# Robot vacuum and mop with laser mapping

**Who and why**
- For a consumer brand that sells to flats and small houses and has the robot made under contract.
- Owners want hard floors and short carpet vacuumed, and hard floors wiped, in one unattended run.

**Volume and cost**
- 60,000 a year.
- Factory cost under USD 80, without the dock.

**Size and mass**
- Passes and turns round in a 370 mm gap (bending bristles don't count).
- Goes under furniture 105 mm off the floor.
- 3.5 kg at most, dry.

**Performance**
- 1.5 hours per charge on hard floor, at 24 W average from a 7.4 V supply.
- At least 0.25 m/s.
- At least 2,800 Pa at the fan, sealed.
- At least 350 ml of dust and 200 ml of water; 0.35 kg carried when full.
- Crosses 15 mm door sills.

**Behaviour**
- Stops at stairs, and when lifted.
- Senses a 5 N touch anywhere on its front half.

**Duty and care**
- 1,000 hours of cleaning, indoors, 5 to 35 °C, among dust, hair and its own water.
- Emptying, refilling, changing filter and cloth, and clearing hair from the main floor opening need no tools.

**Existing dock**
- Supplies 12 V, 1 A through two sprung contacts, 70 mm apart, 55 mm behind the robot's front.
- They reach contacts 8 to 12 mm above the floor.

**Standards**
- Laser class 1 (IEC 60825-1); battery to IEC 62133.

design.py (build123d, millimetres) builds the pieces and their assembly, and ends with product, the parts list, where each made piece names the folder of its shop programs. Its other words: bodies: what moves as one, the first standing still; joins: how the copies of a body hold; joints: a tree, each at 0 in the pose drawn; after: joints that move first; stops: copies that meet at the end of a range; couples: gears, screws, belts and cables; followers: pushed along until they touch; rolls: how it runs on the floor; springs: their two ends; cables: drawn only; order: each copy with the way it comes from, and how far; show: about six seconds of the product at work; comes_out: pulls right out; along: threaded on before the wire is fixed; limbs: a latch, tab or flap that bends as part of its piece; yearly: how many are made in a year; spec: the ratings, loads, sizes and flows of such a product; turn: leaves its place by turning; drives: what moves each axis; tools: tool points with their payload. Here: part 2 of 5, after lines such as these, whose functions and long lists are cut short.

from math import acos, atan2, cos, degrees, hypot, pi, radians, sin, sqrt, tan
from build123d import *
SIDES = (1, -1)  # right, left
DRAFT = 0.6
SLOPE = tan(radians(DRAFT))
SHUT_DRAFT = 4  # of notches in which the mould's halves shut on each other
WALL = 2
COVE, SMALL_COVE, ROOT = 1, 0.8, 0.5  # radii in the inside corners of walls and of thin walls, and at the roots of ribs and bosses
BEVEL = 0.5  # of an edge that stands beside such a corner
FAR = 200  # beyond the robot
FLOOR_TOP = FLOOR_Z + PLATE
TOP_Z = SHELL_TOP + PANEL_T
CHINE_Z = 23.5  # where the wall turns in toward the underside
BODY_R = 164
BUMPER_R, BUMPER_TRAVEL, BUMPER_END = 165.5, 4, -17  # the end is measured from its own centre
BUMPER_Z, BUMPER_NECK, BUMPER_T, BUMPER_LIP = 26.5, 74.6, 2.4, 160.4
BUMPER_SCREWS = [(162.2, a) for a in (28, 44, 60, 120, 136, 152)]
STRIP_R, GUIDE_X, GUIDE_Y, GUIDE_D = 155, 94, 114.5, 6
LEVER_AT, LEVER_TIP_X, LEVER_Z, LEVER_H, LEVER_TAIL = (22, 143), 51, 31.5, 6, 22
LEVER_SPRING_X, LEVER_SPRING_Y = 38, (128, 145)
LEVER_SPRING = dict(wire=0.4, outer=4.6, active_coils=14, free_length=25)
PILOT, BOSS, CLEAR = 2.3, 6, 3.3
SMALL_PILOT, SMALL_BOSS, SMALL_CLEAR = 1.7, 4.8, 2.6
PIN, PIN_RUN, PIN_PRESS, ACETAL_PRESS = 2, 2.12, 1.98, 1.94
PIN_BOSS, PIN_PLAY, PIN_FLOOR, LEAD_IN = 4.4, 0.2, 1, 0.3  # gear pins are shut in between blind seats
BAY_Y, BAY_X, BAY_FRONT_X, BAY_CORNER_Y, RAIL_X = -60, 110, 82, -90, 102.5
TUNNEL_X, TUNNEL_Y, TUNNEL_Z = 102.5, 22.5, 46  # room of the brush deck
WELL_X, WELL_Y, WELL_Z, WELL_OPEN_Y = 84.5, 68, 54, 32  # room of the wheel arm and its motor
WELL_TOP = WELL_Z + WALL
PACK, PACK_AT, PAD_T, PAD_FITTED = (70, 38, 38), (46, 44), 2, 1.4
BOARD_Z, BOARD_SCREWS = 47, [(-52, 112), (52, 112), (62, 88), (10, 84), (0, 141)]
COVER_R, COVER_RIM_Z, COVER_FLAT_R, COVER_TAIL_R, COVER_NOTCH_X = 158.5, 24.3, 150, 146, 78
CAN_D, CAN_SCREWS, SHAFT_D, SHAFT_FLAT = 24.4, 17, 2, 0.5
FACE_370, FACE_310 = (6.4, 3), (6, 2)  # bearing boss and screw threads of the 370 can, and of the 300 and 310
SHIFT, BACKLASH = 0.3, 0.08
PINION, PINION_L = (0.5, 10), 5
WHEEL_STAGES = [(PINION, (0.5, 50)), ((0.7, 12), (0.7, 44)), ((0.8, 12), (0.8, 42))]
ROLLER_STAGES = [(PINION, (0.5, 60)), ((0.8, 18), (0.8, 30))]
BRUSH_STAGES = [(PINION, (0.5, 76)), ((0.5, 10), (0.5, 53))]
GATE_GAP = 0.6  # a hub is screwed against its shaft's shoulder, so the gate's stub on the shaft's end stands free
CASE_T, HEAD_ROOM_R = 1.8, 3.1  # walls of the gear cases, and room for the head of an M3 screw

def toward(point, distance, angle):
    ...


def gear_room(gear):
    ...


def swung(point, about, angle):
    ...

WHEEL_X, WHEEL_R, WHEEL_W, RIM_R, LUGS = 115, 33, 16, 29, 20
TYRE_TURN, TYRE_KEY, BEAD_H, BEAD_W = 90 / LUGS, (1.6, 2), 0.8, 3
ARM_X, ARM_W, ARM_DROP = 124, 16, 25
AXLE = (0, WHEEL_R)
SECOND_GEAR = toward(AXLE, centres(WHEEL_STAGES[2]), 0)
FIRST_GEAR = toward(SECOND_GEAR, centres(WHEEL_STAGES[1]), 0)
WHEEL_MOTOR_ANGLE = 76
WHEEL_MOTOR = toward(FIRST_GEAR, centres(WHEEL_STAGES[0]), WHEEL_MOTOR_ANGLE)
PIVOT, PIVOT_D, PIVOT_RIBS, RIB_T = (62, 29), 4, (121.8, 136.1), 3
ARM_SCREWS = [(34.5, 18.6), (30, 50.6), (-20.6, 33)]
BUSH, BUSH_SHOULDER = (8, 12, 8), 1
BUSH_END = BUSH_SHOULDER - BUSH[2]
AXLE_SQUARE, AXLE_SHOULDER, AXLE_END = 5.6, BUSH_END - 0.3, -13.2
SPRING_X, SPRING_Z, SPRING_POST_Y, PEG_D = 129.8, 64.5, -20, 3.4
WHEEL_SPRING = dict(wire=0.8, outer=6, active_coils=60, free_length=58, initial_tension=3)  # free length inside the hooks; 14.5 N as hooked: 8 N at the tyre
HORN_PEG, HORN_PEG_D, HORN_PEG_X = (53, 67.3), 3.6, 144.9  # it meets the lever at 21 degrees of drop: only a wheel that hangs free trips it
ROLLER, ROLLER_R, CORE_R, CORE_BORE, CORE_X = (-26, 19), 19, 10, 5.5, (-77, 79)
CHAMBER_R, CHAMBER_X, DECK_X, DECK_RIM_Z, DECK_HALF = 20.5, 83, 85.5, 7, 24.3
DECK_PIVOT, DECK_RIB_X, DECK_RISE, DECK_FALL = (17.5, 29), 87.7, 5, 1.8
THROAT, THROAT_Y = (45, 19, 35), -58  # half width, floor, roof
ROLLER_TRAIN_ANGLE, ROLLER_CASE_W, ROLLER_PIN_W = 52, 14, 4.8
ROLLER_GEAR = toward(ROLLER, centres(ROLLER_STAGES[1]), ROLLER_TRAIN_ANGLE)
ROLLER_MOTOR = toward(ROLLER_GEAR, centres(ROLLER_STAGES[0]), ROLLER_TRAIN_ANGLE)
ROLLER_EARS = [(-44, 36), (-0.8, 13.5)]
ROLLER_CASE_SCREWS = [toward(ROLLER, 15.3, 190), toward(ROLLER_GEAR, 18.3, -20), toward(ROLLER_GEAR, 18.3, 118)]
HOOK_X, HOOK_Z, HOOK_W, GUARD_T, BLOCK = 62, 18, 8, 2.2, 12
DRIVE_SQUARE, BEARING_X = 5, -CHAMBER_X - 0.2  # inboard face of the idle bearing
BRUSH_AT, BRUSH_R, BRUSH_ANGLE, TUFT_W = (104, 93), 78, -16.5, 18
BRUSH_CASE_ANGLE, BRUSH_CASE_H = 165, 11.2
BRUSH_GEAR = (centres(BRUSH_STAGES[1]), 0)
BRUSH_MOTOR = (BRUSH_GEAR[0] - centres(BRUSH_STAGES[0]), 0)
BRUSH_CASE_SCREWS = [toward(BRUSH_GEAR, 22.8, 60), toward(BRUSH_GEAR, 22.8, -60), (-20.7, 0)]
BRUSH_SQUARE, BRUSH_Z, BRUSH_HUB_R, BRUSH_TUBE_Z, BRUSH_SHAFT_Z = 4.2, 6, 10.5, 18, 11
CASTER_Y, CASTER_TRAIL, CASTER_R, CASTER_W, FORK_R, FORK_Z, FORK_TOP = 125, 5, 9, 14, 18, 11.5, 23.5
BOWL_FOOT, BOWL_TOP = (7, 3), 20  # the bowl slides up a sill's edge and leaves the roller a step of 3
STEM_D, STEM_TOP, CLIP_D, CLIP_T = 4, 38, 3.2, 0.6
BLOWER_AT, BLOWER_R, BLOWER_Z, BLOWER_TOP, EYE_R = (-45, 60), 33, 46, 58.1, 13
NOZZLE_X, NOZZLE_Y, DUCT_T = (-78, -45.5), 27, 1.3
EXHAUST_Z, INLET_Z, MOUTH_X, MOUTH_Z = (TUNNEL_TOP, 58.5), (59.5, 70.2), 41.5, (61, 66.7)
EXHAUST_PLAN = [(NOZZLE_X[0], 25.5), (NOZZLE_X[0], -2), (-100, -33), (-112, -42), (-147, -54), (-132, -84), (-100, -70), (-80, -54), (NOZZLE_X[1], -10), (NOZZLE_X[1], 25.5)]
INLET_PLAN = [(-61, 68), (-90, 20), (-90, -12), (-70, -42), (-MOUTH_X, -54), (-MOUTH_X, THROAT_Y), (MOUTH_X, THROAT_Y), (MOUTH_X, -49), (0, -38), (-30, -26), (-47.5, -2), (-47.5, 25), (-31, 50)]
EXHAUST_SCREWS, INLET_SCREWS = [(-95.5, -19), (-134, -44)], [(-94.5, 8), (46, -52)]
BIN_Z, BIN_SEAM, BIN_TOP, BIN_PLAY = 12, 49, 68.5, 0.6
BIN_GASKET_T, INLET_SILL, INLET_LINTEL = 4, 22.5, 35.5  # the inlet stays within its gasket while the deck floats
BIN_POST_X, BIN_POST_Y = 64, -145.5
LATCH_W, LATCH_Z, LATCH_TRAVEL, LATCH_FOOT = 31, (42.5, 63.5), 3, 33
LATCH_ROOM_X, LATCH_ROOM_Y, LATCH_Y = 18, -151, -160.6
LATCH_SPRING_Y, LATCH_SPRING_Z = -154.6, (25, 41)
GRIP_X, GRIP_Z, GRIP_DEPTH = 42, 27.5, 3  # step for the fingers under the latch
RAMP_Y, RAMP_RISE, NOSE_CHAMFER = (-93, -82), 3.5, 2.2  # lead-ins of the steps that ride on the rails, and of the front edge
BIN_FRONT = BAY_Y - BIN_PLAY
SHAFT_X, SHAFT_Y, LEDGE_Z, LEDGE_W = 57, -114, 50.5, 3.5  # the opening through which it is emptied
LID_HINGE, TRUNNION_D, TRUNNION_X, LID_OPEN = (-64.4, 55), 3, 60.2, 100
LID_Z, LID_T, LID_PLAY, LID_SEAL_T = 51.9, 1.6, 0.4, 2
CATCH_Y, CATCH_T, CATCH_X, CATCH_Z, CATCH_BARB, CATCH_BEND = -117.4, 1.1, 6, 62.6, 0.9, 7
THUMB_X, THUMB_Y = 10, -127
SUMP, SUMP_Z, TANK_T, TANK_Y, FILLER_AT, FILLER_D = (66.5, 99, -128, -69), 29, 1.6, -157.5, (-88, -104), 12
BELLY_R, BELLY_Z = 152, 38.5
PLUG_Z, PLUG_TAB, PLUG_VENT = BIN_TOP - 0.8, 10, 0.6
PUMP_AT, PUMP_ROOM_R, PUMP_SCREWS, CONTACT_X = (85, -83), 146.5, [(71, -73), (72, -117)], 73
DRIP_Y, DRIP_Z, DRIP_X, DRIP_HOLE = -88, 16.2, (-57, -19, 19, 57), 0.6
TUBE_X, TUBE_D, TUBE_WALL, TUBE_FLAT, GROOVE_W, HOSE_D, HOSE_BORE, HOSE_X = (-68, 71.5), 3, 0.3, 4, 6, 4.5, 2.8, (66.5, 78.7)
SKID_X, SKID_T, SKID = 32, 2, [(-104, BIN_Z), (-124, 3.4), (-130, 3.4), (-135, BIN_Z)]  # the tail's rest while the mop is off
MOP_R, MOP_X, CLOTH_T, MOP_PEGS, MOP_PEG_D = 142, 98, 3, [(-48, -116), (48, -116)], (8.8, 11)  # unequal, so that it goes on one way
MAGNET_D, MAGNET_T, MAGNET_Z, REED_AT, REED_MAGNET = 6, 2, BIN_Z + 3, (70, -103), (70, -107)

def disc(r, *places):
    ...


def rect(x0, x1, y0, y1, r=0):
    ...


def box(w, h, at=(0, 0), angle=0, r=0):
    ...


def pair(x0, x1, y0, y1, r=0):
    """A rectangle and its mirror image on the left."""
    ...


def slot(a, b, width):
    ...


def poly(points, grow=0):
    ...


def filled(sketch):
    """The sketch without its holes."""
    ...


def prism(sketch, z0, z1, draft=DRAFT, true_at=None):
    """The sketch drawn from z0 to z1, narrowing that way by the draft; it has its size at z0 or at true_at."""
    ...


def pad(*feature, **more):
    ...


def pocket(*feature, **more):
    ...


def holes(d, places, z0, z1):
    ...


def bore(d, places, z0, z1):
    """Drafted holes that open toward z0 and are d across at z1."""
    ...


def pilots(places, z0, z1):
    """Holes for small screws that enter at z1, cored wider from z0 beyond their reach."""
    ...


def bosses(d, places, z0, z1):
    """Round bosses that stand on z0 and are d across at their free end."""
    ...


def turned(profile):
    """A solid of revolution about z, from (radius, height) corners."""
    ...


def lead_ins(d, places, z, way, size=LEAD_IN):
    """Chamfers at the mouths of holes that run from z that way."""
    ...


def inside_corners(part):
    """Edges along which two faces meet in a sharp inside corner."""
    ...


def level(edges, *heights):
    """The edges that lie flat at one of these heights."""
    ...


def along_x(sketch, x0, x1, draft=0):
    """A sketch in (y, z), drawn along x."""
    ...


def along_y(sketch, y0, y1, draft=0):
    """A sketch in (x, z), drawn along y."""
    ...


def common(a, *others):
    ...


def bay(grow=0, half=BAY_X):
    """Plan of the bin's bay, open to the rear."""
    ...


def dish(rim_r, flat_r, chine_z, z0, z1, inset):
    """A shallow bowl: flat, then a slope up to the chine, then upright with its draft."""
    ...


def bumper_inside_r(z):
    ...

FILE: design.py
def make_bumper_strip():
    y = GUIDE_Y - BUMPER_TRAVEL
    with BuildPart() as strip:
        plan = (disc(BUMPER_R - 0.7) - disc(STRIP_R)) & rect(-FAR, FAR, BUMPER_END + 0.5, FAR)
        pad(plan + [slot((s * GUIDE_X, y), (s * GUIDE_X, y + 12), 13) for s in SIDES], BUMPER_Z, BUMPER_Z - WALL, 0)
        pocket([slot((s * GUIDE_X, y + 0.2), (s * GUIDE_X, y + BUMPER_TRAVEL + 0.1), GUIDE_D + 0.4) + box(GUIDE_D + 1.6, BUMPER_TRAVEL + 2, (s * GUIDE_X, y + BUMPER_TRAVEL / 2), r=2.5) for s in SIDES], BUMPER_Z, BUMPER_Z - WALL, 0)
        holes(SMALL_CLEAR, [toward((0, 0), *p) for p in BUMPER_SCREWS], BUMPER_Z, BUMPER_Z - WALL)
    return strip.part


LEVER_NOSE = 3
LEVER_TIP = (LEVER_TIP_X - LEVER_AT[0], sqrt((bumper_inside_r(LEVER_Z) - LEVER_NOSE) ** 2 - LEVER_TIP_X**2) + BUMPER_TRAVEL - LEVER_AT[1])


def bumper_lever(side):
    x, y = LEVER_SPRING_X - LEVER_AT[0], LEVER_SPRING_Y[1] - LEVER_AT[1]
    with BuildPart() as lever:
        pad(disc(4.8) + slot((0, 0), LEVER_TIP, 2.6) + disc(LEVER_NOSE, LEVER_TIP) + rect(x - 3, x + 3, y, y + 1.8) + rect(x - 0.9, x + 0.9, y, y + 5), 0, LEVER_H)
        pad([rect(-2.5, 2.5, -LEVER_TAIL, -3), rect(x - 1.5, x + 1.5, y - 3.5, y + 1)], 0, 1.6, 0)  # flag, and tongue in the spring
        pocket([disc(3.15), disc(1.2, LEVER_TIP)], LEVER_H, 0)
        if side < 0:
            mirror(about=Plane.YZ, mode=Mode.REPLACE)
    return lever.part


def make_right_bumper_lever():
    return bumper_lever(1)


def make_left_bumper_lever():
    return bumper_lever(-1)


def coil(spring, length):
    with BuildPart() as part:
        pad(disc(spring["outer"] / 2) - disc(spring["outer"] / 2 - spring["wire"]), 0, length, 0)
    return part.part


def make_lever_spring():
    return coil(LEVER_SPRING, LEVER_SPRING_Y[1] - LEVER_SPRING_Y[0])


# ---------------------------------------------------------------- gears


def teeth(gear, shift):
    """Involute teeth of 20 degrees with round roots, the first along x."""
    module, count = gear
    pitch, pressure = module * count / 2, radians(20)
    base, tip, root = pitch * cos(pressure), pitch + module * (0.9 + shift), pitch - module * (1.2 - shift)

    def half(r):
        rolled = acos(base / max(r, base))
        return degrees((pi / 2 + 2 * shift * tan(pressure) - BACKLASH) / count + tan(pressure) - pressure - tan(rolled) + rolled)

    foot = root + 0.3 * module
    start = max(foot, base)
    flank = (start, (2 * start + tip) / 3, tip)
    edges = []
    for k in range(count):
        at = lambda r, way, tooth=k: toward((0, 0), r, 360 * tooth / count + way * half(r))
        for way in (-1, 1):
            edges.append(Edge.make_three_point_arc(*[at(r, way) for r in flank]))
            if foot < start:
                edges.append(Edge.make_line(at(foot, way), at(start, way)))
        edges += [Edge.make_line(at(tip, -1), at(tip, 1)), Edge.make_three_point_arc(at(foot, 1), at(root, 0, k + 0.5), at(foot, -1, k + 1))]
    outline = Face(Wire(edges))
    return outline if outline.normal_at().Z > 0 else -outline


def gear_wheel(gear, z0, z1, hub_r, web=1.8):
    """A wheel with a web on its z1 side, cored between hub and rim."""
    pad(teeth(gear, -SHIFT), z0, z1, 0)
    floor = z1 - web * (1 if z1 > z0 else -1)
    pocket(disc(gear[0] * (gear[1] / 2 - 1.5) - 1.5) - disc(hub_r), z0, floor, 1)
    fillet(level(edges(), floor), min(SMALL_COVE, abs(floor - z0) / 2))


GEAR_HUB_R = 4


def cluster(wheel, pinion, face, length):
    """A wheel from z = 0 up, and the next stage's pinion above it."""
    with BuildPart() as gear:
        gear_wheel(wheel, 0, face, GEAR_HUB_R)
        pad(teeth(pinion, SHIFT), face, length, 0)
        root = pinion[0] * (pinion[1] / 2 - 1)
        if root > 5:
            pocket(disc(root - 1.6) - disc(2.6), length, face, 1)
        holes(PIN_RUN, [(0, 0)], 0, length)
        lead_ins(PIN_RUN, [(0, 0)], length, -1)
    return gear.part


def make_motor_pinion():
    with BuildPart() as pinion:
        pad(teeth(PINION, SHIFT), 0, PINION_L, 0)
        pocket(disc(ACETAL_PRESS / 2) & rect(-SHAFT_D, ACETAL_PRESS / 2 - SHAFT_FLAT, -SHAFT_D, SHAFT_D), 0, PINION_L, 0)  # driven by the shaft's flat
    return pinion.part


def make_wheel_first_gear():
    return cluster(WHEEL_STAGES[0][1], WHEEL_STAGES[1][0], 3.5, 11.2)


def make_wheel_second_gear():
    return cluster(WHEEL_STAGES[1][1], WHEEL_STAGES[2][0], 4.3, 11.2)


def make_roller_first_gear():
    return cluster(ROLLER_STAGES[0][1], ROLLER_STAGES[1][0], 3.4, 9.6)


def make_brush_first_gear():
    return cluster(BRUSH_STAGES[0][1], BRUSH_STAGES[1][0], 2.8, 7)


def make_wheel_output_gear():
    journal = BUSH[0] - 0.08
    with BuildPart() as gear:
        gear_wheel(WHEEL_STAGES[2][1], 8.5, 2.4, 4.6)
        pad(disc(4.6), 8.5, ARM_W - CASE_T - 0.2, 1)
        pad(disc(2.95), ARM_W - CASE_T - 0.2, ARM_W, 0)
        pad(disc(6), 2.4, CASE_T + 0.2, 0)
        pad(disc(journal / 2), CASE_T + 0.2, AXLE_SHOULDER)
        fillet(level(inside_corners(gear.part), 2.4, CASE_T + 0.2), 0.3)
        pad(box(AXLE_SQUARE, AXLE_SQUARE, r=0.6), AXLE_SHOULDER, AXLE_END + GATE_GAP)
        bore(PILOT - 0.1, [(0, 0)], AXLE_END, AXLE_END + 9)
        bore(PILOT + 0.9, [(0, 0)], ARM_W, AXLE_END + 9)
    return gear.part


def make_roller_output_gear():
    with BuildPart() as gear:
        gear_wheel(ROLLER_STAGES[1][1], 7.7, 2.3, 3.2)
        pad(disc(3), 7.7, ROLLER_CASE_W - CASE_T - 0.2, 1)
        pad(disc(6), 2.3, CASE_T + 0.2, 0)
        pad(disc(5), CASE_T + 0.2, -2.5, 0)
        pocket(box(DRIVE_SQUARE + 0.7, DRIVE_SQUARE + 0.7), -2.5, 2.2)
        holes(PIN_RUN, [(0, 0)], ROLLER_PIN_W - 0.3, ROLLER_CASE_W)  # blind: it keeps the pin in and dust out
    return gear.part


def make_brush_output_gear():
    z = FLOOR_TOP + CASE_T
    with BuildPart() as gear:
        gear_wheel(BRUSH_STAGES[1][1], z + 3.7, z + 0.4, 3.2)
        pad(disc(4.2), z + 0.4, z, 0)
        pad(disc(3.1), z, BRUSH_TUBE_Z - 1)
        pad(box(BRUSH_SQUARE, BRUSH_SQUARE, r=0.5), BRUSH_TUBE_Z - 1, BRUSH_SHAFT_Z)
        bore(SMALL_PILOT - 0.05, [(0, 0)], BRUSH_SHAFT_Z, BRUSH_TUBE_Z)
        bore(SMALL_PILOT + 1, [(0, 0)], z + 3.7, BRUSH_TUBE_Z)
    return gear.part


def motor_screws(motor, angle):
    """The two holes in a motor's face, square to the line of its first stage."""
    return [toward(motor, CAN_SCREWS / 2, angle + turn) for turn in (90, -90)]


def train_plan(gears, motor, grow, angle=None):
    """Room round a train's wheels and its motor's screws; a 370 motor at that angle has lobes for its larger heads."""
    lobes = [] if angle is None else [disc(HEAD_ROOM_R + grow, at) for at in motor_screws(motor, angle)]
    return disc(CAN_SCREWS / 2 + 2.3 + grow, motor) + lobes + [disc(gear_room(gear) + grow, at) for gear, at in gears]


def motor_seat(motor, angle, z0, z1, face=FACE_310):
    holes(face[0] + 0.15, [motor], z0, z1)
    holes(face[1] + 0.3, motor_screws(motor, angle), z0, z1)


# ---------------------------------------------------------------- wheel modules, built as (y, z, x - ARM_X)

ARM_GEARS = list(zip([stage[1] for stage in WHEEL_STAGES], (FIRST_GEAR, SECOND_GEAR, AXLE)))
THRUST_H = 0.8  # bosses on which the gears' hubs run


def arm_plan(grow=0):
    return filled(train_plan(ARM_GEARS, WHEEL_MOTOR, CASE_T + grow, WHEEL_MOTOR_ANGLE) + disc(SMALL_BOSS / 2 + grow, *ARM_SCREWS))


def wheel_arm(side):
    rim, peg = ARM_W - CASE_T, (PIVOT[0], SPRING_Z)
    with BuildPart() as arm:
        pad(arm_plan() + rect(-4, 4, WELL_Z - 3, WELL_Z), 0, rim)  # the flat on top is the upper stop
        # the lug that carries pivot and spring
        pad(slot(PIVOT, peg, 7.6) + poly([(PIVOT[0], PIVOT[1] - 3.8), peg, (WHEEL_MOTOR[0], WHEEL_MOTOR[1] + 8), (FIRST_GEAR[0], FIRST_GEAR[1] - 10)]), 0, CASE_T, 0)
        pad(disc(4.1, PIVOT), 0, 10)
        pad(rect(FIRST_GEAR[0] + 10, PIVOT[0], PIVOT[1] - 0.9, PIVOT[1] + 0.9) + rect(PIVOT[0] - 0.9, PIVOT[0] + 0.9, PIVOT[1], SPRING_Z - 6), CASE_T, 10)
        bosses(PEG_D, [peg], CASE_T, 10)
        pocket(train_plan(ARM_GEARS, WHEEL_MOTOR, 0), rim, CASE_T, true_at=CASE_T)
        bosses(BUSH[1] + 3.2, [AXLE], 0, BUSH_END)
        fillet(inside_corners(arm.part), SMALL_COVE)
        bore(2 * HEAD_ROOM_R, motor_screws(WHEEL_MOTOR, WHEEL_MOTOR_ANGLE), rim, CASE_T)
        holes(BUSH[1] - 0.08, [AXLE], BUSH_END, BUSH_SHOULDER)
        holes(BUSH[0] + 0.8, [AXLE], BUSH_SHOULDER, CASE_T)
        lead_ins(BUSH[1] - 0.08, [AXLE], BUSH_END, 1, 0.5)
        bosses(PIN_BOSS, [SECOND_GEAR, FIRST_GEAR], 0, -PIN_PLAY - PIN_FLOOR)
        bosses(PIN_BOSS, [FIRST_GEAR], CASE_T, CASE_T + THRUST_H)
        holes(PIN_PRESS, [FIRST_GEAR, SECOND_GEAR], -PIN_PLAY, CASE_T + THRUST_H)
        holes(PIVOT_D - 0.04, [PIVOT], 0, 5)
        bore(PIVOT_D - 0.02, [PIVOT], 10, 5)
        lead_ins(PIVOT_D + 0.08, [PIVOT], 10, -1)
        pilots(ARM_SCREWS, 0, rim)
        motor_seat(WHEEL_MOTOR, WHEEL_MOTOR_ANGLE, 0, CASE_T, FACE_370)
        if side < 0:
            mirror(about=Plane.XY, mode=Mode.REPLACE)
    return arm.part


def make_right_wheel_arm():
    return wheel_arm(1)


def make_left_wheel_arm():
    return wheel_arm(-1)


def wheel_arm_cover(side):
    # the horn works the drop switch; with the bottom cover off it stops the arm on the well's roof, one degree further down
    horn = [swung(at, PIVOT, -ARM_DROP - 1) for at in ((WELL_OPEN_Y + 0.3, 46), (WELL_OPEN_Y + 0.3, WELL_TOP + 1.5), (36, 60.8), (38.6, 59), (45, 47))]
    with BuildPart() as cover:
        pad(arm_plan(-0.15) + poly(horn) + disc(HORN_PEG_D / 2 + 0.3, HORN_PEG), 0, CASE_T, 0)
        bosses(HORN_PEG_D, [HORN_PEG], CASE_T, HORN_PEG_X - ARM_X - ARM_W + CASE_T)
        bosses(PIN_BOSS, [FIRST_GEAR, SECOND_GEAR], CASE_T, CASE_T + PIN_PLAY + PIN_FLOOR)
        bosses(PIN_BOSS, [SECOND_GEAR], 0, -THRUST_H)
        holes(6.15, [AXLE], 0, CASE_T)
        holes(PIN_PRESS, [FIRST_GEAR, SECOND_GEAR], -THRUST_H, CASE_T + PIN_PLAY)
        lead_ins(6.15, [AXLE], 0, 1)
        lead_ins(PIN_PRESS, [FIRST_GEAR], 0, 1)
        lead_ins(PIN_PRESS, [SECOND_GEAR], -THRUST_H, 1)
        holes(SMALL_CLEAR - 0.2, ARM_SCREWS, 0, CASE_T)
        if side < 0:
            mirror(about=Plane.XY, mode=Mode.REPLACE)
    return cover.part


def make_right_arm_cover():
    return wheel_arm_cover(1)


def make_left_arm_cover():
    return wheel_arm_cover(-1)


WHEEL_IN = WHEEL_X - WHEEL_W / 2 - ARM_X  # the wheel's inboard face, from the arm


def rim_plan(r, turn=0):
    """The rim, with keys that drive the tyre."""
    return disc(r) + [box(*TYRE_KEY, toward((0, 0), RIM_R, a), a) for a in (turn + k * 720 / LUGS for k in range(LUGS // 2))]


def make_wheel():
    web, middle, out = AXLE_END - WALL, WHEEL_IN + WHEEL_W / 2, WHEEL_IN + WHEEL_W
    with BuildPart() as wheel:
        for side in (out, WHEEL_IN):
            pad(rim_plan(RIM_R), middle, side, 0.8)
        for way in SIDES:
            pad(disc(RIM_R + BEAD_H + 0.1), middle, middle + way * BEAD_W / 2, 3)  # the bead keeps the tyre from walking off
        tyre_seat = inside_corners(wheel.part)
        pocket(disc(RIM_R - WALL), out, AXLE_END, 1, true_at=AXLE_END)
        pocket(disc(RIM_R - WALL), WHEEL_IN, web, 0)
        pad(disc(10.2) - disc(8.3), AXLE_END, -2, 1)  # labyrinth round the arm's bearing boss
        pad([box(RIM_R - 10.5, 1.3, toward((0, 0), (RIM_R + 8.5) / 2, a), a) for a in range(0, 360, 60)], AXLE_END, -5, true_at=-5)
        pad(disc(5.6), AXLE_END, AXLE_SHOULDER)
        fillet(inside_corners(wheel.part) - tyre_seat, SMALL_COVE)
        pocket(box(AXLE_SQUARE - 0.05, AXLE_SQUARE - 0.05, r=0.57), AXLE_SHOULDER, AXLE_END)  # tight, so that reversing can't work the screw loose
        holes(CLEAR, [(0, 0)], web, AXLE_END)
    return wheel.part


def make_tyre():
    middle, base = WHEEL_IN + WHEEL_W / 2, WHEEL_R - 1.5
    with BuildPart() as tyre:
        for way, stagger in ((1, 0), (-1, 180 / LUGS)):
            gaps = [box(4, 3, toward((0, 0), base + 2, stagger + k * 360 / LUGS), stagger + k * 360 / LUGS) for k in range(LUGS)]
            pad(disc(WHEEL_R) - gaps, middle, middle + way * WHEEL_W / 2)
        pocket(rim_plan(RIM_R - 0.25, -TYRE_TURN), WHEEL_IN, WHEEL_IN + WHEEL_W, 0)
        pocket(disc(RIM_R + BEAD_H - 0.1), middle - BEAD_W / 2, middle + BEAD_W / 2, 0)
    return tyre.part


WHEEL_SPRING_Y = (SPRING_POST_Y + PEG_D / 2 + 0.05, PIVOT[0] - PEG_D / 2 - 0.05)


def make_wheel_spring():
    return coil(WHEEL_SPRING, WHEEL_SPRING_Y[1] - WHEEL_SPRING_Y[0])


# ---------------------------------------------------------------- caster, built round its swivel


def make_caster_fork():
    """A bowl, open at the top, round a hood for the roller."""
    (foot_r, foot_z), roof = BOWL_FOOT, FORK_TOP - WALL
    room = box(CASTER_W + 0.9, 2 * CASTER_R + 1.4, (0, -CASTER_TRAIL), r=2)
    hood = box(CASTER_W + 5, 2 * CASTER_R + 4.6, (0, -CASTER_TRAIL), r=4) & disc(FORK_R - 0.2)
    with BuildSketch() as hollow:
        add(disc(FORK_R - CASE_T) - hood)
        offset(amount=-COVE)
        offset(amount=COVE)
    with BuildPart() as fork:
        add(turned([(0, foot_z), (foot_r, foot_z), (FORK_R, FORK_Z), (FORK_R - 0.1, BOWL_TOP), (0, BOWL_TOP)]))
        over_floor = turned([(0, foot_z + CASE_T), (foot_r - 0.6, foot_z + CASE_T), (FORK_R, FORK_Z + 2.4), (FORK_R, BOWL_TOP), (0, BOWL_TOP)])
        add(common(prism(hollow.sketch, BOWL_TOP, foot_z), over_floor), mode=Mode.SUBTRACT)
        fillet(inside_corners(fork.part), ROOT)
        pad(hood, BOWL_TOP, FORK_TOP)
        pocket(room, 0, roof, true_at=CASTER_R)
        fillet(level(inside_corners(fork.part), roof), SMALL_COVE)
        add(along_x(disc(ACETAL_PRESS / 2, (-CASTER_TRAIL, CASTER_R)), -FORK_R, FORK_R), mode=Mode.SUBTRACT)
        holes(STEM_D - 0.08, [(0, 0)], roof, FORK_TOP)
    return fork.part


def make_caster_roller():
    half = CASTER_W / 2
    with BuildPart() as roller:
        with BuildSketch(Plane.XZ):
            with BuildLine():
                ThreePointArc((CASTER_R - 1.5, -half), (CASTER_R, 0), (CASTER_R - 1.5, half))
                Polyline((CASTER_R - 1.5, half), (PIN_RUN / 2, half), (PIN_RUN / 2, -half), (CASTER_R - 1.5, -half))
            make_face()
        revolve(axis=Axis.Z)
        for way in SIDES:
            pocket(disc(CASTER_R - 2.8) - disc(2.7), way * half, way, 1)
    return roller.part


STEM_L, STEM_GROOVE = STEM_TOP - FORK_TOP + WALL + 2.5, STEM_TOP - FORK_TOP + WALL + 0.2
STEM_BLANK = [(0, -1.5), (3.2, -1.5), (3.5, -1.2), (3.5, 0), (STEM_D / 2, 0), (STEM_D / 2, STEM_L - 0.4), (STEM_D / 2 - 0.4, STEM_L), (0, STEM_L)]


def make_caster_stem():
    with BuildPart() as stem:
        add(turned(STEM_BLANK))
        pocket(disc(STEM_D) - disc(CLIP_D / 2), STEM_GROOVE, STEM_GROOVE + CLIP_T + 0.1, 0)
    return stem.part


# ---------------------------------------------------------------- side brushes, built round the brush's axis

BRUSH_GEARS = [(BRUSH_STAGES[0][1], BRUSH_GEAR), (BRUSH_STAGES[1][1], (0, 0))]
BRUSH_LID_Z = FLOOR_TOP + BRUSH_CASE_H


def brush_case_plan(grow=0):
    return train_plan(BRUSH_GEARS, BRUSH_MOTOR, 1.6 + grow) + disc(SMALL_BOSS / 2 + grow, *BRUSH_CASE_SCREWS[:2]) + slot(BRUSH_CASE_SCREWS[2], BRUSH_MOTOR, SMALL_BOSS + 2 * grow)


def make_brush_gear_case():
    with BuildPart() as case:
        pad(brush_case_plan(), FLOOR_TOP, BRUSH_LID_Z)
        pocket(train_plan(BRUSH_GEARS, BRUSH_MOTOR, 0), BRUSH_LID_Z, FLOOR_TOP + CASE_T, true_at=FLOOR_TOP + CASE_T)
        fillet(inside_corners(case.part), SMALL_COVE)
        chamfer(level(case.edges(), FLOOR_TOP), BEVEL)
        bosses(9.2, [(0, 0)], FLOOR_TOP, BRUSH_TUBE_Z)
        bore(6.15, [(0, 0)], BRUSH_LID_Z, BRUSH_TUBE_Z)
        bosses(PIN_BOSS, [BRUSH_GEAR], FLOOR_TOP, FLOOR_TOP - PIN_FLOOR)  # the pin's floor, and a dowel in the chassis
        holes(PIN_PRESS, [BRUSH_GEAR], FLOOR_TOP, BRUSH_LID_Z)
        bore(SMALL_CLEAR - 0.25, BRUSH_CASE_SCREWS, FLOOR_TOP, BRUSH_LID_Z)
    return case.part


def make_brush_gear_lid():
    top = BRUSH_LID_Z + CASE_T
    with BuildPart() as lid:
        pad(brush_case_plan(-0.1), BRUSH_LID_Z, top, 0)
        motor_seat(BRUSH_MOTOR, 0, BRUSH_LID_Z, top)
        bosses(2.4, [(BRUSH_GEAR[0] + 7, 0)], top, BOARD_Z - 0.1)  # backs the main board where plugs are pushed in
        bosses(PIN_BOSS, [BRUSH_GEAR], BRUSH_LID_Z, BRUSH_LID_Z - 2.2)
        holes(PIN_PRESS, [BRUSH_GEAR], BRUSH_LID_Z - 2.2, top - 0.8)
        lead_ins(PIN_PRESS, [BRUSH_GEAR], BRUSH_LID_Z - 2.2, 1)
        holes(SMALL_CLEAR - 0.2, BRUSH_CASE_SCREWS, BRUSH_LID_Z, top)
    return lid.part


ARM_ANGLES, TUFT_ROOT, TUFT_SECTION, BRUSH_HUB_TOP = (0, 120, 240), (8.5, 19.5), (3.2, 2), BRUSH_Z + 3.4


def make_side_brush_hub():
    top = BRUSH_HUB_TOP
    arms = lambda r0, r1, w: [box(r1 - r0, w, toward((0, 0), (r0 + r1) / 2, a), a) for a in ARM_ANGLES]
    spokes = arms(4, TUFT_ROOT[1], TUFT_SECTION[0] + 2.6)
    with BuildPart() as hub:
        pad(disc(BRUSH_HUB_R) + spokes, BRUSH_Z, top)
        pad(disc(5.4), top, BRUSH_TUBE_Z - 1)
        pocket(disc(3.6), BRUSH_Z, BRUSH_SHAFT_Z - WALL)
        pocket(disc(BRUSH_HUB_R - 1.6) - disc(5.4) - spokes, BRUSH_Z, top - 1.6, 0)
        pocket(arms(TUFT_ROOT[0], TUFT_ROOT[1] + 1, TUFT_SECTION[0] + 0.06), BRUSH_Z, BRUSH_Z + TUFT_SECTION[1], 0)
        pocket(box(BRUSH_SQUARE + 0.15, BRUSH_SQUARE + 0.15), BRUSH_TUBE_Z - 1, BRUSH_SHAFT_Z - GATE_GAP)
        holes(SMALL_CLEAR, [(0, 0)], BRUSH_Z, BRUSH_SHAFT_Z)
    return hub.part


def make_bristle_tuft():
    """Nylon bristles that fan out from a fused root and droop to the floor."""
    (r0, r1), (w, h), strands = TUFT_ROOT, TUFT_SECTION, 9
    with BuildPart() as tuft:
        fan = rect(r0, r1 + 2, -w / 2, w / 2)
        for k in range(strands):
            at = k / (strands - 1) - 0.5
            root, tip = at * (w - 0.5), toward((0, 0), BRUSH_R, degrees(at * (TUFT_W - 1.7) / BRUSH_R))
            fan += poly([(r1 + 1, root - 0.25), (tip[0], tip[1] - 0.85), (tip[0], tip[1] + 0.85), (r1 + 1, root + 0.25)])
        pad(fan, 0, BRUSH_Z + h, 0)
        add(along_y(poly([(r0, BRUSH_Z), (r1, BRUSH_Z), (BRUSH_R, 0.2), (BRUSH_R, 1.4), (r1, BRUSH_Z + h), (r0, BRUSH_Z + h)]), -TUFT_W, TUFT_W), mode=Mode.INTERSECT)
    return tuft.part


def ring(outside, inside, t):
    with BuildPart() as part:
        pad(disc(outside / 2) - disc(inside / 2), 0, t, 0)
    return part.part


def outer_ring(outside, inside, t):
    with BuildPart() as part:
        pad(disc(outside / 2), 0, t, 0)
        chamfer(part.edges().filter_by(GeomType.CIRCLE), 0.3)
        holes(inside, [(0, 0)], 0, t)
    return part.part


def make_felt_washer():
    return ring(12, 6, 1)


# ---------------------------------------------------------------- brush deck


def chamber(grow):
    """The roller's chamber, in (y, z)."""
    (y, z), r = ROLLER, CHAMBER_R + grow
    with BuildSketch() as section:
        with BuildLine():
            ThreePointArc((y + r, z + 0.5), (y, z + r), (y - r, z + 0.5))
            Polyline((y - r, z + 0.5), (y - r - 0.2, DECK_RIM_Z), (y + r + 0.2, DECK_RIM_Z), (y + r, z + 0.5))
        make_face()
    return section.sketch


def deck_ends(inset=0):
    """All outboard of the inner faces of the deck's end plates."""
    return prism(pair(CHAMBER_X + inset, FAR, -FAR, FAR), DECK_RIM_Z, TOP_Z)


def chamber_room(grow=0):
    return common(along_x(chamber(grow), -FAR, FAR), prism(rect(-CHAMBER_X - grow, CHAMBER_X + grow, -FAR, FAR), DECK_RIM_Z, TOP_Z))


HOOKS = [(s * HOOK_X, k) for s in SIDES for k in SIDES]

def make_brush_deck():
    (y, z), (half, low, high), rim = ROLLER, THROAT, DECK_RIM_Z
    stop = DECK_PIVOT[1] + (TUNNEL_Z - DECK_PIVOT[1] - (DECK_PIVOT[0] - y + 0.8) * sin(radians(DECK_RISE))) / cos(radians(DECK_RISE))
    with BuildPart() as deck:
        add(along_x(chamber(CASE_T), -DECK_X, DECK_X))
        pad(rect(-DECK_X, DECK_X, y - DECK_HALF, y + DECK_HALF) + rect(CHAMBER_X - 2.5, DECK_X, y, 2), rim, rim + WALL, 0)
        fillet(level(inside_corners(deck.part), rim + WALL), SMALL_COVE)
        # end plates, which reach forward to the trunnions
        plate = disc(3.6, DECK_PIVOT) + poly([(y - DECK_HALF, rim), (2, rim), (2, 14), (DECK_PIVOT[0] + 2, DECK_PIVOT[1] - 3), (DECK_PIVOT[0], DECK_PIVOT[1] + 3.6), (y + 4, 37.5), (y - 4, 39.5), (-47.5, 39.5), (y - DECK_HALF, 22)])
        for side, outboard in zip(SIDES, deck_ends()):
            add(common(along_x(plate, 0, side * DECK_X), outboard))
            add(along_x(disc(PIVOT_D / 2, DECK_PIVOT), side * DECK_X, side * (DECK_RIB_X + 2.3)))
        for (ey, ez), foot in zip(ROLLER_EARS, (26, rim + 1)):
            pad(rect(CHAMBER_X - 2, CHAMBER_X + 1, ey - 2.5, ey + 2.5), foot, ez + 3, true_at=ez)
        # ledges for the guard's hooks, the upper stop and the throat
        pad([rect(x - HOOK_W / 2, x + HOOK_W / 2, y + k * (CHAMBER_R + 1), y + k * DECK_HALF) for x, k in HOOKS], rim + WALL, HOOK_Z)
        for x, k in HOOKS:  # ramps let the hooks go under a pull of about 20 N
            edge = y + k * DECK_HALF
            add(along_x(poly([(edge, HOOK_Z - 0.7), (edge, HOOK_Z), (edge - k * 0.7, HOOK_Z)]), x - HOOK_W / 2, x + HOOK_W / 2), mode=Mode.SUBTRACT)
        fittings = inside_corners(deck.part)
        pad(rect(-60, 10, y - 0.8, y + 0.8), z + CHAMBER_R + 0.5, stop, 0)
        add(along_y(rect(-half - CASE_T, half + CASE_T, low - CASE_T, high + CASE_T, 3), THROAT_Y, y, -DRAFT))
        add(along_y(rect(-half, half, low, high, 1.5), THROAT_Y, y, DRAFT), mode=Mode.SUBTRACT)
        add(chamber_room(), mode=Mode.SUBTRACT)
        fillet(inside_corners(deck.part) - fittings, ROOT)
        # the drive's opening at the right, the end block's notch at the left
        add(along_x(disc(5.6, ROLLER), CHAMBER_X - 2, DECK_X) + [s for at in ROLLER_EARS for s in along_x(disc(SMALL_PILOT / 2, at), DECK_X - 5, DECK_X)], mode=Mode.SUBTRACT)
        add(along_x(disc(PIN_BOSS / 2 + 0.1, ROLLER_GEAR), DECK_X - PIN_FLOOR - 0.1, DECK_X), mode=Mode.SUBTRACT)
        add(along_x(rect(y - BLOCK / 2 - 0.15, y + BLOCK / 2 + 0.15, rim, z + BLOCK / 2), -DECK_X, 2 - CHAMBER_X), mode=Mode.SUBTRACT)
    return deck.part


def hook_arm(x, way):
    """A hook's section in (y, z): it springs outward over its ledge."""
    at = lambda out, z: (ROLLER[0] + way * (DECK_HALF + out), z)
    return poly([at(0.25, DECK_RIM_Z), at(1.65, DECK_RIM_Z), at(1.35, HOOK_Z + 3), at(0.3, HOOK_Z + 3), at(-0.7, HOOK_Z + 0.7), at(-0.7, HOOK_Z + 0.1), at(0.1, HOOK_Z + 0.1)])


def hook_window(x, way, out=0.25, side=0.6):
    return rect(x - HOOK_W / 2 - side, x + HOOK_W / 2 + side, ROLLER[0] + way * (DECK_HALF - 1.6), ROLLER[0] + way * (DECK_HALF + out))


LIP_Y, LIP_T, LIP_X = ROLLER[0] - 19.5, 1, 78


def make_roller_guard():
    (y, z), rim, under = ROLLER, DECK_RIM_Z, DECK_RIM_Z - GUARD_T
    with BuildPart() as guard:
        pad(rect(-DECK_X, DECK_X - 0.3, y - DECK_HALF - 2.5, y + DECK_HALF + 2.5, 2), rim, under, 0)
        chamfer(guard.edges().group_by(Axis.Z)[0], 1.2)
        pocket(rect(CORE_X[0] - 2, CORE_X[1] + 2, y - 16, y + 16, 3), rim, under, 0)
        pad(rect(-LIP_X, LIP_X, LIP_Y - 1.5, LIP_Y), under, under - 2.5, 0)  # carries the rubber lip
        pad(rect(-DECK_X + 0.2, -CHAMBER_X - 0.2, y - 4, y + 4), rim, z - BLOCK / 2)  # holds the end block up
        pad([r for k in SIDES for r in pair(CHAMBER_X - 1.8, CHAMBER_X - 0.2, y + k * 16.5, y + k * (CHAMBER_R - 0.1), 0.7)], rim, rim + 2)  # set it in the chamber
        for x, way in HOOKS:
            add(common(along_x(hook_arm(x, way), -FAR, FAR), prism(box(HOOK_W, FAR, (x, y)), rim, HOOK_Z + 4, SHUT_DRAFT)))
        pocket([hook_window(x, way) for x, way in HOOKS], rim, under, 0)
    return guard.part


def make_guard_lip():
    with BuildPart() as lip:
        pad(box(2 * LIP_X, DECK_RIM_Z - GUARD_T - 0.5, r=0.6), 0, LIP_T, 0)
    return lip.part


ROLLER_GEARS = [(ROLLER_STAGES[0][1], ROLLER_GEAR), (ROLLER_STAGES[1][1], ROLLER)]


def roller_case_plan(grow=0):
    return train_plan(ROLLER_GEARS, ROLLER_MOTOR, 1.6 + grow, ROLLER_TRAIN_ANGLE) + disc(SMALL_BOSS / 2 + grow, *ROLLER_CASE_SCREWS)


def make_roller_gear_case():
    rim = ROLLER_CASE_W - CASE_T
    with BuildPart() as case:
        pad(roller_case_plan(), 0, rim)
        pocket(train_plan(ROLLER_GEARS, ROLLER_MOTOR, 0), rim, CASE_T, true_at=CASE_T)
        fillet(inside_corners(case.part), SMALL_COVE)
        bore(2 * HEAD_ROOM_R, motor_screws(ROLLER_MOTOR, ROLLER_TRAIN_ANGLE), rim, CASE_T)
        pad([slot(ROLLER_EARS[0], ROLLER, 6.4), slot(ROLLER_EARS[1], ROLLER_GEAR, 6.4)], 0, CASE_T, 0)
        holes(10.25, [ROLLER], 0, CASE_T)
        bosses(PIN_BOSS, [ROLLER_GEAR], 0, -PIN_FLOOR)  # the pin's floor, and a dowel in the deck
        holes(PIN_PRESS, [ROLLER_GEAR], 0, CASE_T)
        holes(SMALL_CLEAR, ROLLER_EARS, 0, CASE_T)
        pilots(ROLLER_CASE_SCREWS, 0, rim)
        motor_seat(ROLLER_MOTOR, ROLLER_TRAIN_ANGLE, 0, CASE_T, FACE_370)
    return case.part


def make_roller_gear_cover():
    with BuildPart() as cover:
        pad(roller_case_plan(-0.1), 0, CASE_T, 0)
        bosses(5, [ROLLER, ROLLER_GEAR], CASE_T, CASE_T + 1.8)
        bosses(PIN_BOSS, [ROLLER_GEAR], 0, -0.4)
        holes(PIN_PRESS, [ROLLER], 0, CASE_T + 1.8 - PIN_FLOOR)
        holes(PIN_PRESS, [ROLLER_GEAR], -0.4, CASE_T + PIN_PLAY)
        lead_ins(PIN_PRESS, [ROLLER_GEAR], -0.4, 1)
        holes(SMALL_CLEAR - 0.2, ROLLER_CASE_SCREWS, 0, CASE_T)
    return cover.part


# The roller's pieces are built along z, which is the robot's x.
T_SLOT = [(CORE_R + 0.5, 0.8), (CORE_R - 1.2, 0.8), (CORE_R - 1.2, 1.8), (CORE_R - 2.8, 1.8)]


def mirrored(points):
    return points + [(u, -v) for u, v in points[::-1]]


def core_bore():
    """The bore has two flats, by which the caps drive it."""
    return disc(CORE_BORE) & box(2 * CORE_BORE - 2, 4 * CORE_BORE)


def core_section():
    return disc(CORE_R) - core_bore() - [Rot(0, 0, a) * poly(mirrored(T_SLOT)) for a in range(0, 360, 90)]


def blade_section():
    foot = [(u - 0.1 * (k == 1 or k == 2) + 0.1 * (k == 3), v - 0.1) for k, (u, v) in enumerate(T_SLOT)]
    return mirrored([(ROLLER_R - 0.3, 0.45)] + foot)


def make_roller_core():
    with BuildPart() as core:
        pad(core_section(), *CORE_X, 0)
    return core.part


def make_roller_blade():
    with BuildPart() as blade:
        pad(poly(blade_section()), *CORE_X, 0)
    return blade.part


def make_bristle_strip():
    tufts = 26
    pitch = (CORE_X[1] - CORE_X[0]) / tufts
    with BuildPart() as strip:
        pad(poly(blade_section()[1:-1]), *CORE_X, 0)
        places = [CORE_X[0] + (k + 0.5) * pitch for k in range(tufts)]
        add(along_y([poly([(CORE_R, z - 1.2), (ROLLER_R - 0.05, z - 2.6), (ROLLER_R - 0.05, z + 2.6), (CORE_R, z + 1.2)]) for z in places], -0.6, 0.6))
    return strip.part


def roller_cap(face, way):
    """A flange on the core's end, and a plug in its bore."""
    pad(disc(CORE_R + 1), face, face + way * WALL, 0)
    pad(disc(CORE_BORE + 0.04) & box(2 * CORE_BORE - 1.92, 4 * CORE_BORE), face, face - way * 3, 0)
    pad(disc(CORE_BORE + 0.04) & box(2 * CORE_BORE - 1.92, 4 * CORE_BORE), face - way * 3, face - way * 10)


def make_roller_drive_cap():
    with BuildPart() as cap:
        roller_cap(CORE_X[1], 1)
        pad(box(DRIVE_SQUARE, DRIVE_SQUARE, r=0.5), CORE_X[1] + WALL, DECK_X + 1.5, 1)
        pocket(disc(2.9), CORE_X[1] - 10, CORE_X[1])
        pocket(disc(1.1), CORE_X[1], DECK_X)
    return cap.part


def make_roller_idle_cap():
    with BuildPart() as cap:
        roller_cap(CORE_X[0], -1)
        pad(disc(3.2), CORE_X[0] - WALL, 1.6 - CHAMBER_X, 0)
        pad(disc(2.28), 1.6 - CHAMBER_X, BEARING_X, 0)
        pocket(disc(3), CORE_X[0] + 10, CORE_X[0] + 1)
        holes(2.92, [(0, 0)], BEARING_X, CORE_X[0] + 2)
    return cap.part


def make_roller_end_block():
    with BuildPart() as block:
        pad(box(BLOCK + 3, BLOCK - 1, r=1), -CHAMBER_X + 0.6, -CHAMBER_X + 1.5, 0)
        pad(box(BLOCK, BLOCK, r=1), -CHAMBER_X + 0.6, -CHAMBER_X - 4.5)
        holes(6.94, [(0, 0)], -CHAMBER_X + 1.5, BEARING_X - 3)
        holes(5.4, [(0, 0)], BEARING_X - 3, -CHAMBER_X - 4.5)
    return block.part


def gasket(w, h, inside_w, inside_h, t):
    with BuildPart() as part:
        pad(box(w, h, r=1.5) - box(inside_w, inside_h, r=1), 0, t, 0)
    return part.part


def make_throat_gasket():
    """Open-cell polyurethane of 3 kPa at a quarter's squeeze, with a slip film on its face, which slides on the bin as the deck floats."""
    return gasket(2 * THROAT[0] + 6, THROAT[2] - THROAT[1] + 8, 2 * THROAT[0], THROAT[2] - THROAT[1], BIN_GASKET_T)


# ---------------------------------------------------------------- air ducts


def duct_plan(corners, grow=0, nose=0):
    """The corners, grown on every side, the open ends too, with a round nose over the blower if it is given."""
    plan = poly(corners, grow)
    return plan + disc(nose + grow, BLOWER_AT) if nose else plan


def inlet_plan(grow=0):
    return duct_plan(INLET_PLAN, grow, EYE_R + 5.5)


def duct_ends(corners, pairs):
    """What opens a duct between these pairs of corners."""
    ends = [(corners[a], corners[b]) for a, b in pairs]
    return [box(hypot(b[0] - a[0], b[1] - a[1]) - 2 * DUCT_T - 0.6, 3 * DUCT_T, ((a[0] + b[0]) / 2, (a[1] + b[1]) / 2), degrees(atan2(b[1] - a[1], b[0] - a[0]))) for a, b in ends]


def inlet_room(grow=0):
    return inlet_plan(grow - DUCT_T) + duct_ends(INLET_PLAN, [(5, 6)])


def exhaust_room(grow=0):
    return duct_plan(EXHAUST_PLAN, grow - DUCT_T) + duct_ends(EXHAUST_PLAN, [(4, 5), (9, 0)])


def trough(plan, room, z0, z1):
    pad(plan, z0, z1 - DUCT_T)
    pocket(room, z1 - DUCT_T, z0 + DUCT_T, true_at=z0)


def duct_lid(plan, tongue, screws, toward_points, z):
    pad(plan + [slot(at, to, 6) for at, to in zip(screws, toward_points)], z - DUCT_T, z, 0)
    pad(tongue, z - DUCT_T, z - DUCT_T - 0.6, 0)
    holes(SMALL_CLEAR, screws, z - DUCT_T, z)


def make_inlet_duct():
    with BuildPart() as duct:
        trough(inlet_plan(), inlet_room(), *INLET_Z)
        fillet(level(inside_corners(duct.part), INLET_Z[0] + DUCT_T), SMALL_COVE)
        holes(2 * EYE_R, [BLOWER_AT], INLET_Z[0], INLET_Z[0] + DUCT_T)
    return duct.part


def make_inlet_duct_lid():
    with BuildPart() as lid:
        duct_lid(inlet_plan(), (inlet_plan(-DUCT_T - 0.1) - inlet_plan(-DUCT_T - 1.3)) & rect(-FAR, FAR, THROAT_Y + 4, FAR), INLET_SCREWS, [(-85, 8), (36, -52)], INLET_Z[1])
        pad(rect(DUCT_T + 0.4 - MOUTH_X, MOUTH_X - DUCT_T - 0.4, THROAT_Y, THROAT_Y + DUCT_T), INLET_Z[1] - DUCT_T, MOUTH_Z[1], 0)  # a lip backs the gasket
    return lid.part


def make_exhaust_duct():
    with BuildPart() as duct:
        trough(duct_plan(EXHAUST_PLAN), exhaust_room(), *EXHAUST_Z)
        fillet(level(inside_corners(duct.part), EXHAUST_Z[0] + DUCT_T), SMALL_COVE)
    return duct.part


def make_exhaust_duct_lid():
    with BuildPart() as lid:
        tongue = (duct_plan(EXHAUST_PLAN, -DUCT_T - 0.1) - duct_plan(EXHAUST_PLAN, -DUCT_T - 1.3)) & rect(-128, FAR, -FAR, 20)
        duct_lid(duct_plan(EXHAUST_PLAN), tongue, EXHAUST_SCREWS, [(-84, -22), (-131, -56)], EXHAUST_Z[1])
    return lid.part


def make_eye_gasket():
    return ring(2 * EYE_R + 11, 2 * EYE_R, 2)


def make_nozzle_gasket():
    w, h = NOZZLE_X[1] - NOZZLE_X[0] - 2 * DUCT_T, EXHAUST_Z[1] - EXHAUST_Z[0] - 2 * DUCT_T
    return gasket(w + 4, h + 4, w, h, 2)


def make_mouth_gasket():
    """Closed-cell EPDM sponge of 14 kPa at a quarter's squeeze, airtight under the blower's full suction."""
    h = MOUTH_Z[1] - MOUTH_Z[0]
    return gasket(2 * MOUTH_X + 2, h + 6, 2 * MOUTH_X - 4, h, BIN_GASKET_T)


def make_battery_pad():
    with BuildPart() as foam:
        pad(box(PACK[0] - 10, PACK[1] - 10, r=3), 0, PAD_T, 0)
    return foam.part


# ---------------------------------------------------------------- bin, tank and mop


def tub_body(inset=0, z0=BIN_Z):
    step, (low, high) = FLOOR_TOP + inset, RAMP_Y
    under_steps = along_x(poly([(-FAR, 0), (0, 0), (0, step + RAMP_RISE), (high, step + RAMP_RISE), (low, step), (-FAR, step)]), -FAR, FAR)
    with BuildPart() as body:
        add(dish(BODY_R, COVER_TAIL_R + 2, CHINE_Z, z0, BIN_SEAM, inset))
        add(prism(bay(-BIN_PLAY - inset), BIN_SEAM, BIN_Z), mode=Mode.INTERSECT)
        for side in prism(pair(RAIL_X - BIN_PLAY - inset, FAR, -FAR, 0), BIN_Z, BIN_SEAM, true_at=FLOOR_TOP):  # steps that ride on the rails
            add(common(side, under_steps), mode=Mode.SUBTRACT)
        pocket(rect(-GRIP_X - inset, GRIP_X + inset, -FAR, -100) - disc(BODY_R - GRIP_DEPTH - inset), BIN_Z, GRIP_Z + inset, true_at=GRIP_Z)
        y = BIN_FRONT - (BIN_SEAM - BIN_Z) * SLOPE - NOSE_CHAMFER - 1.4 * inset
        add(along_x(poly([(y - 1, BIN_Z - 1), (y + 9, BIN_Z - 1), (y + 9, BIN_Z + 9)]), -FAR, FAR), mode=Mode.SUBTRACT)
    return body.part


def bin_plan(inset=0):
    return bay(-BIN_PLAY - inset) & disc(BODY_R - inset)


def latch_room(grow=0):
    return rect(-LATCH_ROOM_X - grow, LATCH_ROOM_X + grow, -FAR, LATCH_ROOM_Y + grow)


def latch_walls():
    """The pocket in which the latch slides, with two ribs behind it."""
    return (latch_room(1.6) - latch_room() + pair(LATCH_ROOM_X - 3, LATCH_ROOM_X + 0.5, LATCH_Y + WALL + 0.2, LATCH_Y + WALL + 1.8)) & disc(BODY_R - 1)


def latch_window():
    return rect(-LATCH_W / 2 - 0.3, LATCH_W / 2 + 0.3, -FAR, LATCH_Y + 0.5)


BIN_POSTS = [(s * BIN_POST_X, BIN_POST_Y) for s in SIDES]
INLET_WINDOW = rect(-THROAT[0], THROAT[0], INLET_SILL, INLET_LINTEL, 2)


CONTACT_WINDOW = rect(CONTACT_X - 6.05, CONTACT_X + 6.05, TUNNEL_Z - 6, TUNNEL_Z)


def mop_seats(play):
    """A slot for one peg of the mop carrier, a round seat for the other."""
    ((x, y), round_seat), (small, large) = MOP_PEGS, MOP_PEG_D
    return [slot((x - 0.7, y), (x + 0.7, y), small + play), disc((large + play) / 2, round_seat)]


def pump_room(grow=0):
    """The pump's room is open to the underside only."""
    return bay(grow - BIN_PLAY - WALL - 0.3, RAIL_X) & disc(PUMP_ROOM_R + grow) & rect(BIN_POST_X + 1.5 - grow, FAR, -FAR, 0)


def pump_hatch(play=0):
    """Its mouth, with round corners."""
    with BuildSketch() as plan:
        add(pump_room(-play))
        fillet(plan.vertices(), 1.2 - play)
    return plan.sketch


def lead_shaft(grow=0):
    """It rises from the pump's room to the contacts."""
    return rect(CONTACT_X - 6.5 - grow, CONTACT_X + 6.5 + grow, BIN_FRONT - 6.2 - grow, BIN_FRONT - WALL - 0.6 + grow)


def drip_groove(grow=0):
    return rect(TUBE_X[0] - 1 - grow, BIN_POST_X + 3, DRIP_Y - GROOVE_W / 2 - grow, DRIP_Y + GROOVE_W / 2 + grow)


def hinge_keys(grow=0):
    """Two keys on the tub shut the lid's trunnions into their slots."""
    return pair(SHAFT_X + 0.2 - grow, TRUNNION_X + grow, LID_HINGE[0] + TRUNNION_D / 2 + 0.2, BIN_FRONT - 0.1 + 4 * grow)


def make_bin_tub():
    floor, ceiling, tube_top = BIN_Z + WALL, SUMP_Z - WALL, DRIP_Z + TUBE_D / 2
    with BuildPart() as tub:
        add(tub_body())
        fillet(inside_corners(tub.part), ROOT)
        # two ribs end in posts at the rear wall; the right one keeps the dust off the tank's sump
        ribs = [rect(x - 0.7, x + 0.7, y, end) for (x, y), end in zip(BIN_POSTS, (BAY_Y - 1.5, -125))]
        inside = prism([disc(4.2, *BIN_POSTS), latch_walls()], floor, BIN_SEAM, true_at=BIN_SEAM) + prism(ribs, floor, BELLY_Z - 0.3, true_at=BELLY_Z)
        inside += prism(mop_seats(3.6), floor, MAGNET_Z + MAGNET_T + 1.5) + prism(drip_groove(CASE_T), floor, tube_top + CASE_T)
        inside += prism(pump_room(WALL + 0.4), floor, SUMP_Z)
        room = tub_body(WALL, floor)
        for solid in inside:
            room -= solid
        add(room, mode=Mode.SUBTRACT)
        fillet(inside_corners(tub.part), COVE)
        pad(lead_shaft(1.6), SUMP_Z, BIN_SEAM - 1, true_at=BIN_SEAM)
        seat = rect(-0.7, 0.7, LATCH_SPRING_Y, LATCH_ROOM_Y + 1) + box(6, 1.4, (0, LATCH_SPRING_Y)) + disc(1.7, (0, LATCH_SPRING_Y))
        add(common(prism(seat, floor, LATCH_SPRING_Z[0], true_at=LATCH_SPRING_Z[0]), tub_body(WALL / 2, floor)))
        bosses(3.2, [(0, LATCH_SPRING_Y)], LATCH_SPRING_Z[0], LATCH_SPRING_Z[0] + 2.5)
        pocket(disc(2.7, *BIN_POSTS), BIN_SEAM, CHINE_Z + 1)
        pocket(latch_window(), BIN_SEAM, LATCH_Z[0] - LATCH_TRAVEL)
        pad(hinge_keys(), BIN_SEAM, LID_HINGE[1] + 1)
        # underneath: the mop's seats, the pump's room, the drip tube's groove with its saddles, and the skids
        pocket(mop_seats(0.4), BIN_Z, MAGNET_Z + 0.3)
        holes(MAGNET_D + 0.1, MOP_PEGS, BIN_Z, MAGNET_Z + MAGNET_T)
        pocket(pump_hatch(), BIN_Z, ceiling)
        fillet(level(inside_corners(tub.part), ceiling), COVE)
        pocket(lead_shaft(), BIN_Z, TUNNEL_Z + 0.4, true_at=TUNNEL_Z)
        saddles = [box(2, 3, (x, DRIP_Y + s * (TUBE_D / 2 + 1.5))) for x in (-38, 0, 38) for s in SIDES]
        pocket(drip_groove() - saddles, BIN_Z, tube_top, true_at=DRIP_Z)
        fillet(level(inside_corners(tub.part), tube_top), ROOT)
        holes(8.6, [PUMP_AT], ceiling, SUMP_Z)
        bosses(SMALL_BOSS, PUMP_SCREWS, ceiling, floor)
        bore(SMALL_PILOT, PUMP_SCREWS, floor, floor + 6)
        for side in prism(pair(SKID_X - SKID_T / 2, SKID_X + SKID_T / 2, -FAR, 0), BIN_Z, 0):
            add(common(side, along_x(poly(SKID), -FAR, FAR)))
        add(along_y([INLET_WINDOW, CONTACT_WINDOW], BAY_Y, BAY_Y - 4), mode=Mode.SUBTRACT)
    return tub.part


def make_pump_cover():
    with BuildPart() as cover:
        pad(pump_hatch(0.3), BIN_Z, BIN_Z + WALL, 0)  # the gap round it drains the room
        holes(SMALL_CLEAR, PUMP_SCREWS, BIN_Z, BIN_Z + WALL)
    return cover.part


def make_drip_tube():
    """The pump's pulses lose 900 Pa in its four holes and 90 along it, so all four give alike. Its end is pressed shut, which also turns the holes down."""
    (x0, x1), r = TUBE_X, TUBE_D / 2
    flat, round_again = x0 + TUBE_FLAT, x0 + TUBE_FLAT + 1.2 * TUBE_D
    wide = pi * (TUBE_D - TUBE_WALL) / 2 + TUBE_WALL
    with BuildPart() as tube:
        add(along_x(box(wide, 2 * TUBE_WALL), x0, flat + 0.2) + along_x(disc(r), round_again, x1))
        with BuildSketch(Plane.YZ.offset(flat)):
            Ellipse(wide / 2 - 0.05, TUBE_WALL - 0.02)
        with BuildSketch(Plane.YZ.offset(round_again)):
            Circle(r)
        loft()
        add(along_x(disc(r - TUBE_WALL), round_again, x1), mode=Mode.SUBTRACT)
        holes(DRIP_HOLE, [(x, 0) for x in DRIP_X], -TUBE_D, 0)
    return tube.part


def shaft_plan(grow=0, front=0):
    """The shaft in which the lid lies; it is open to the front."""
    return rect(-SHAFT_X - grow, SHAFT_X + grow, SHAFT_Y - grow, front, max(2.5 + grow, 0.5))


def lid_plan(inset=0):
    return shaft_plan(-LID_PLAY - inset, LID_HINGE[0] - inset)


def ledge_opening():
    return lid_plan(LEDGE_W - LID_PLAY)


def catch_room(grow=0):
    return rect(-CATCH_X - 1 - grow, CATCH_X + 1 + grow, CATCH_Y - CATCH_BARB - 0.4 - grow, SHAFT_Y + 1)


BARB_ROOM = rect(-CATCH_X - 0.6, CATCH_X + 0.6, CATCH_Z - 4.5, CATCH_Z + 0.1)


def thumb_room(grow=0):
    return rect(-THUMB_X - grow, THUMB_X + grow, THUMB_Y - grow, SHAFT_Y + 1)


def trunnion_blocks(grow=0):
    return pair(SHAFT_X, TRUNNION_X + 1.7 + grow, LID_HINGE[0] - TRUNNION_D / 2 - 1.6 - grow, BAY_Y + 5)


def trunnion_slots():
    """What the slide takes out for the lid's trunnions and for the tub's keys."""
    y, z = LID_HINGE
    seat = slot((y, z), (BAY_Y + 5, z), TRUNNION_D + 0.25) + rect(y + TRUNNION_D / 2 + 0.1, BAY_Y + 8, BIN_SEAM, z + TRUNNION_D / 2 + 0.125)
    return [along_x(seat, s * (SHAFT_X - 0.1), s * (TRUNNION_X + 0.2))[0] for s in SIDES]


def plug_recess(grow=0):
    """The plug lies flush, with room for a nail at its tab."""
    return disc(FILLER_D / 2 + 2.8 + grow, FILLER_AT) + slot(FILLER_AT, toward(FILLER_AT, PLUG_TAB + 4, 0), 8 + 2 * grow)
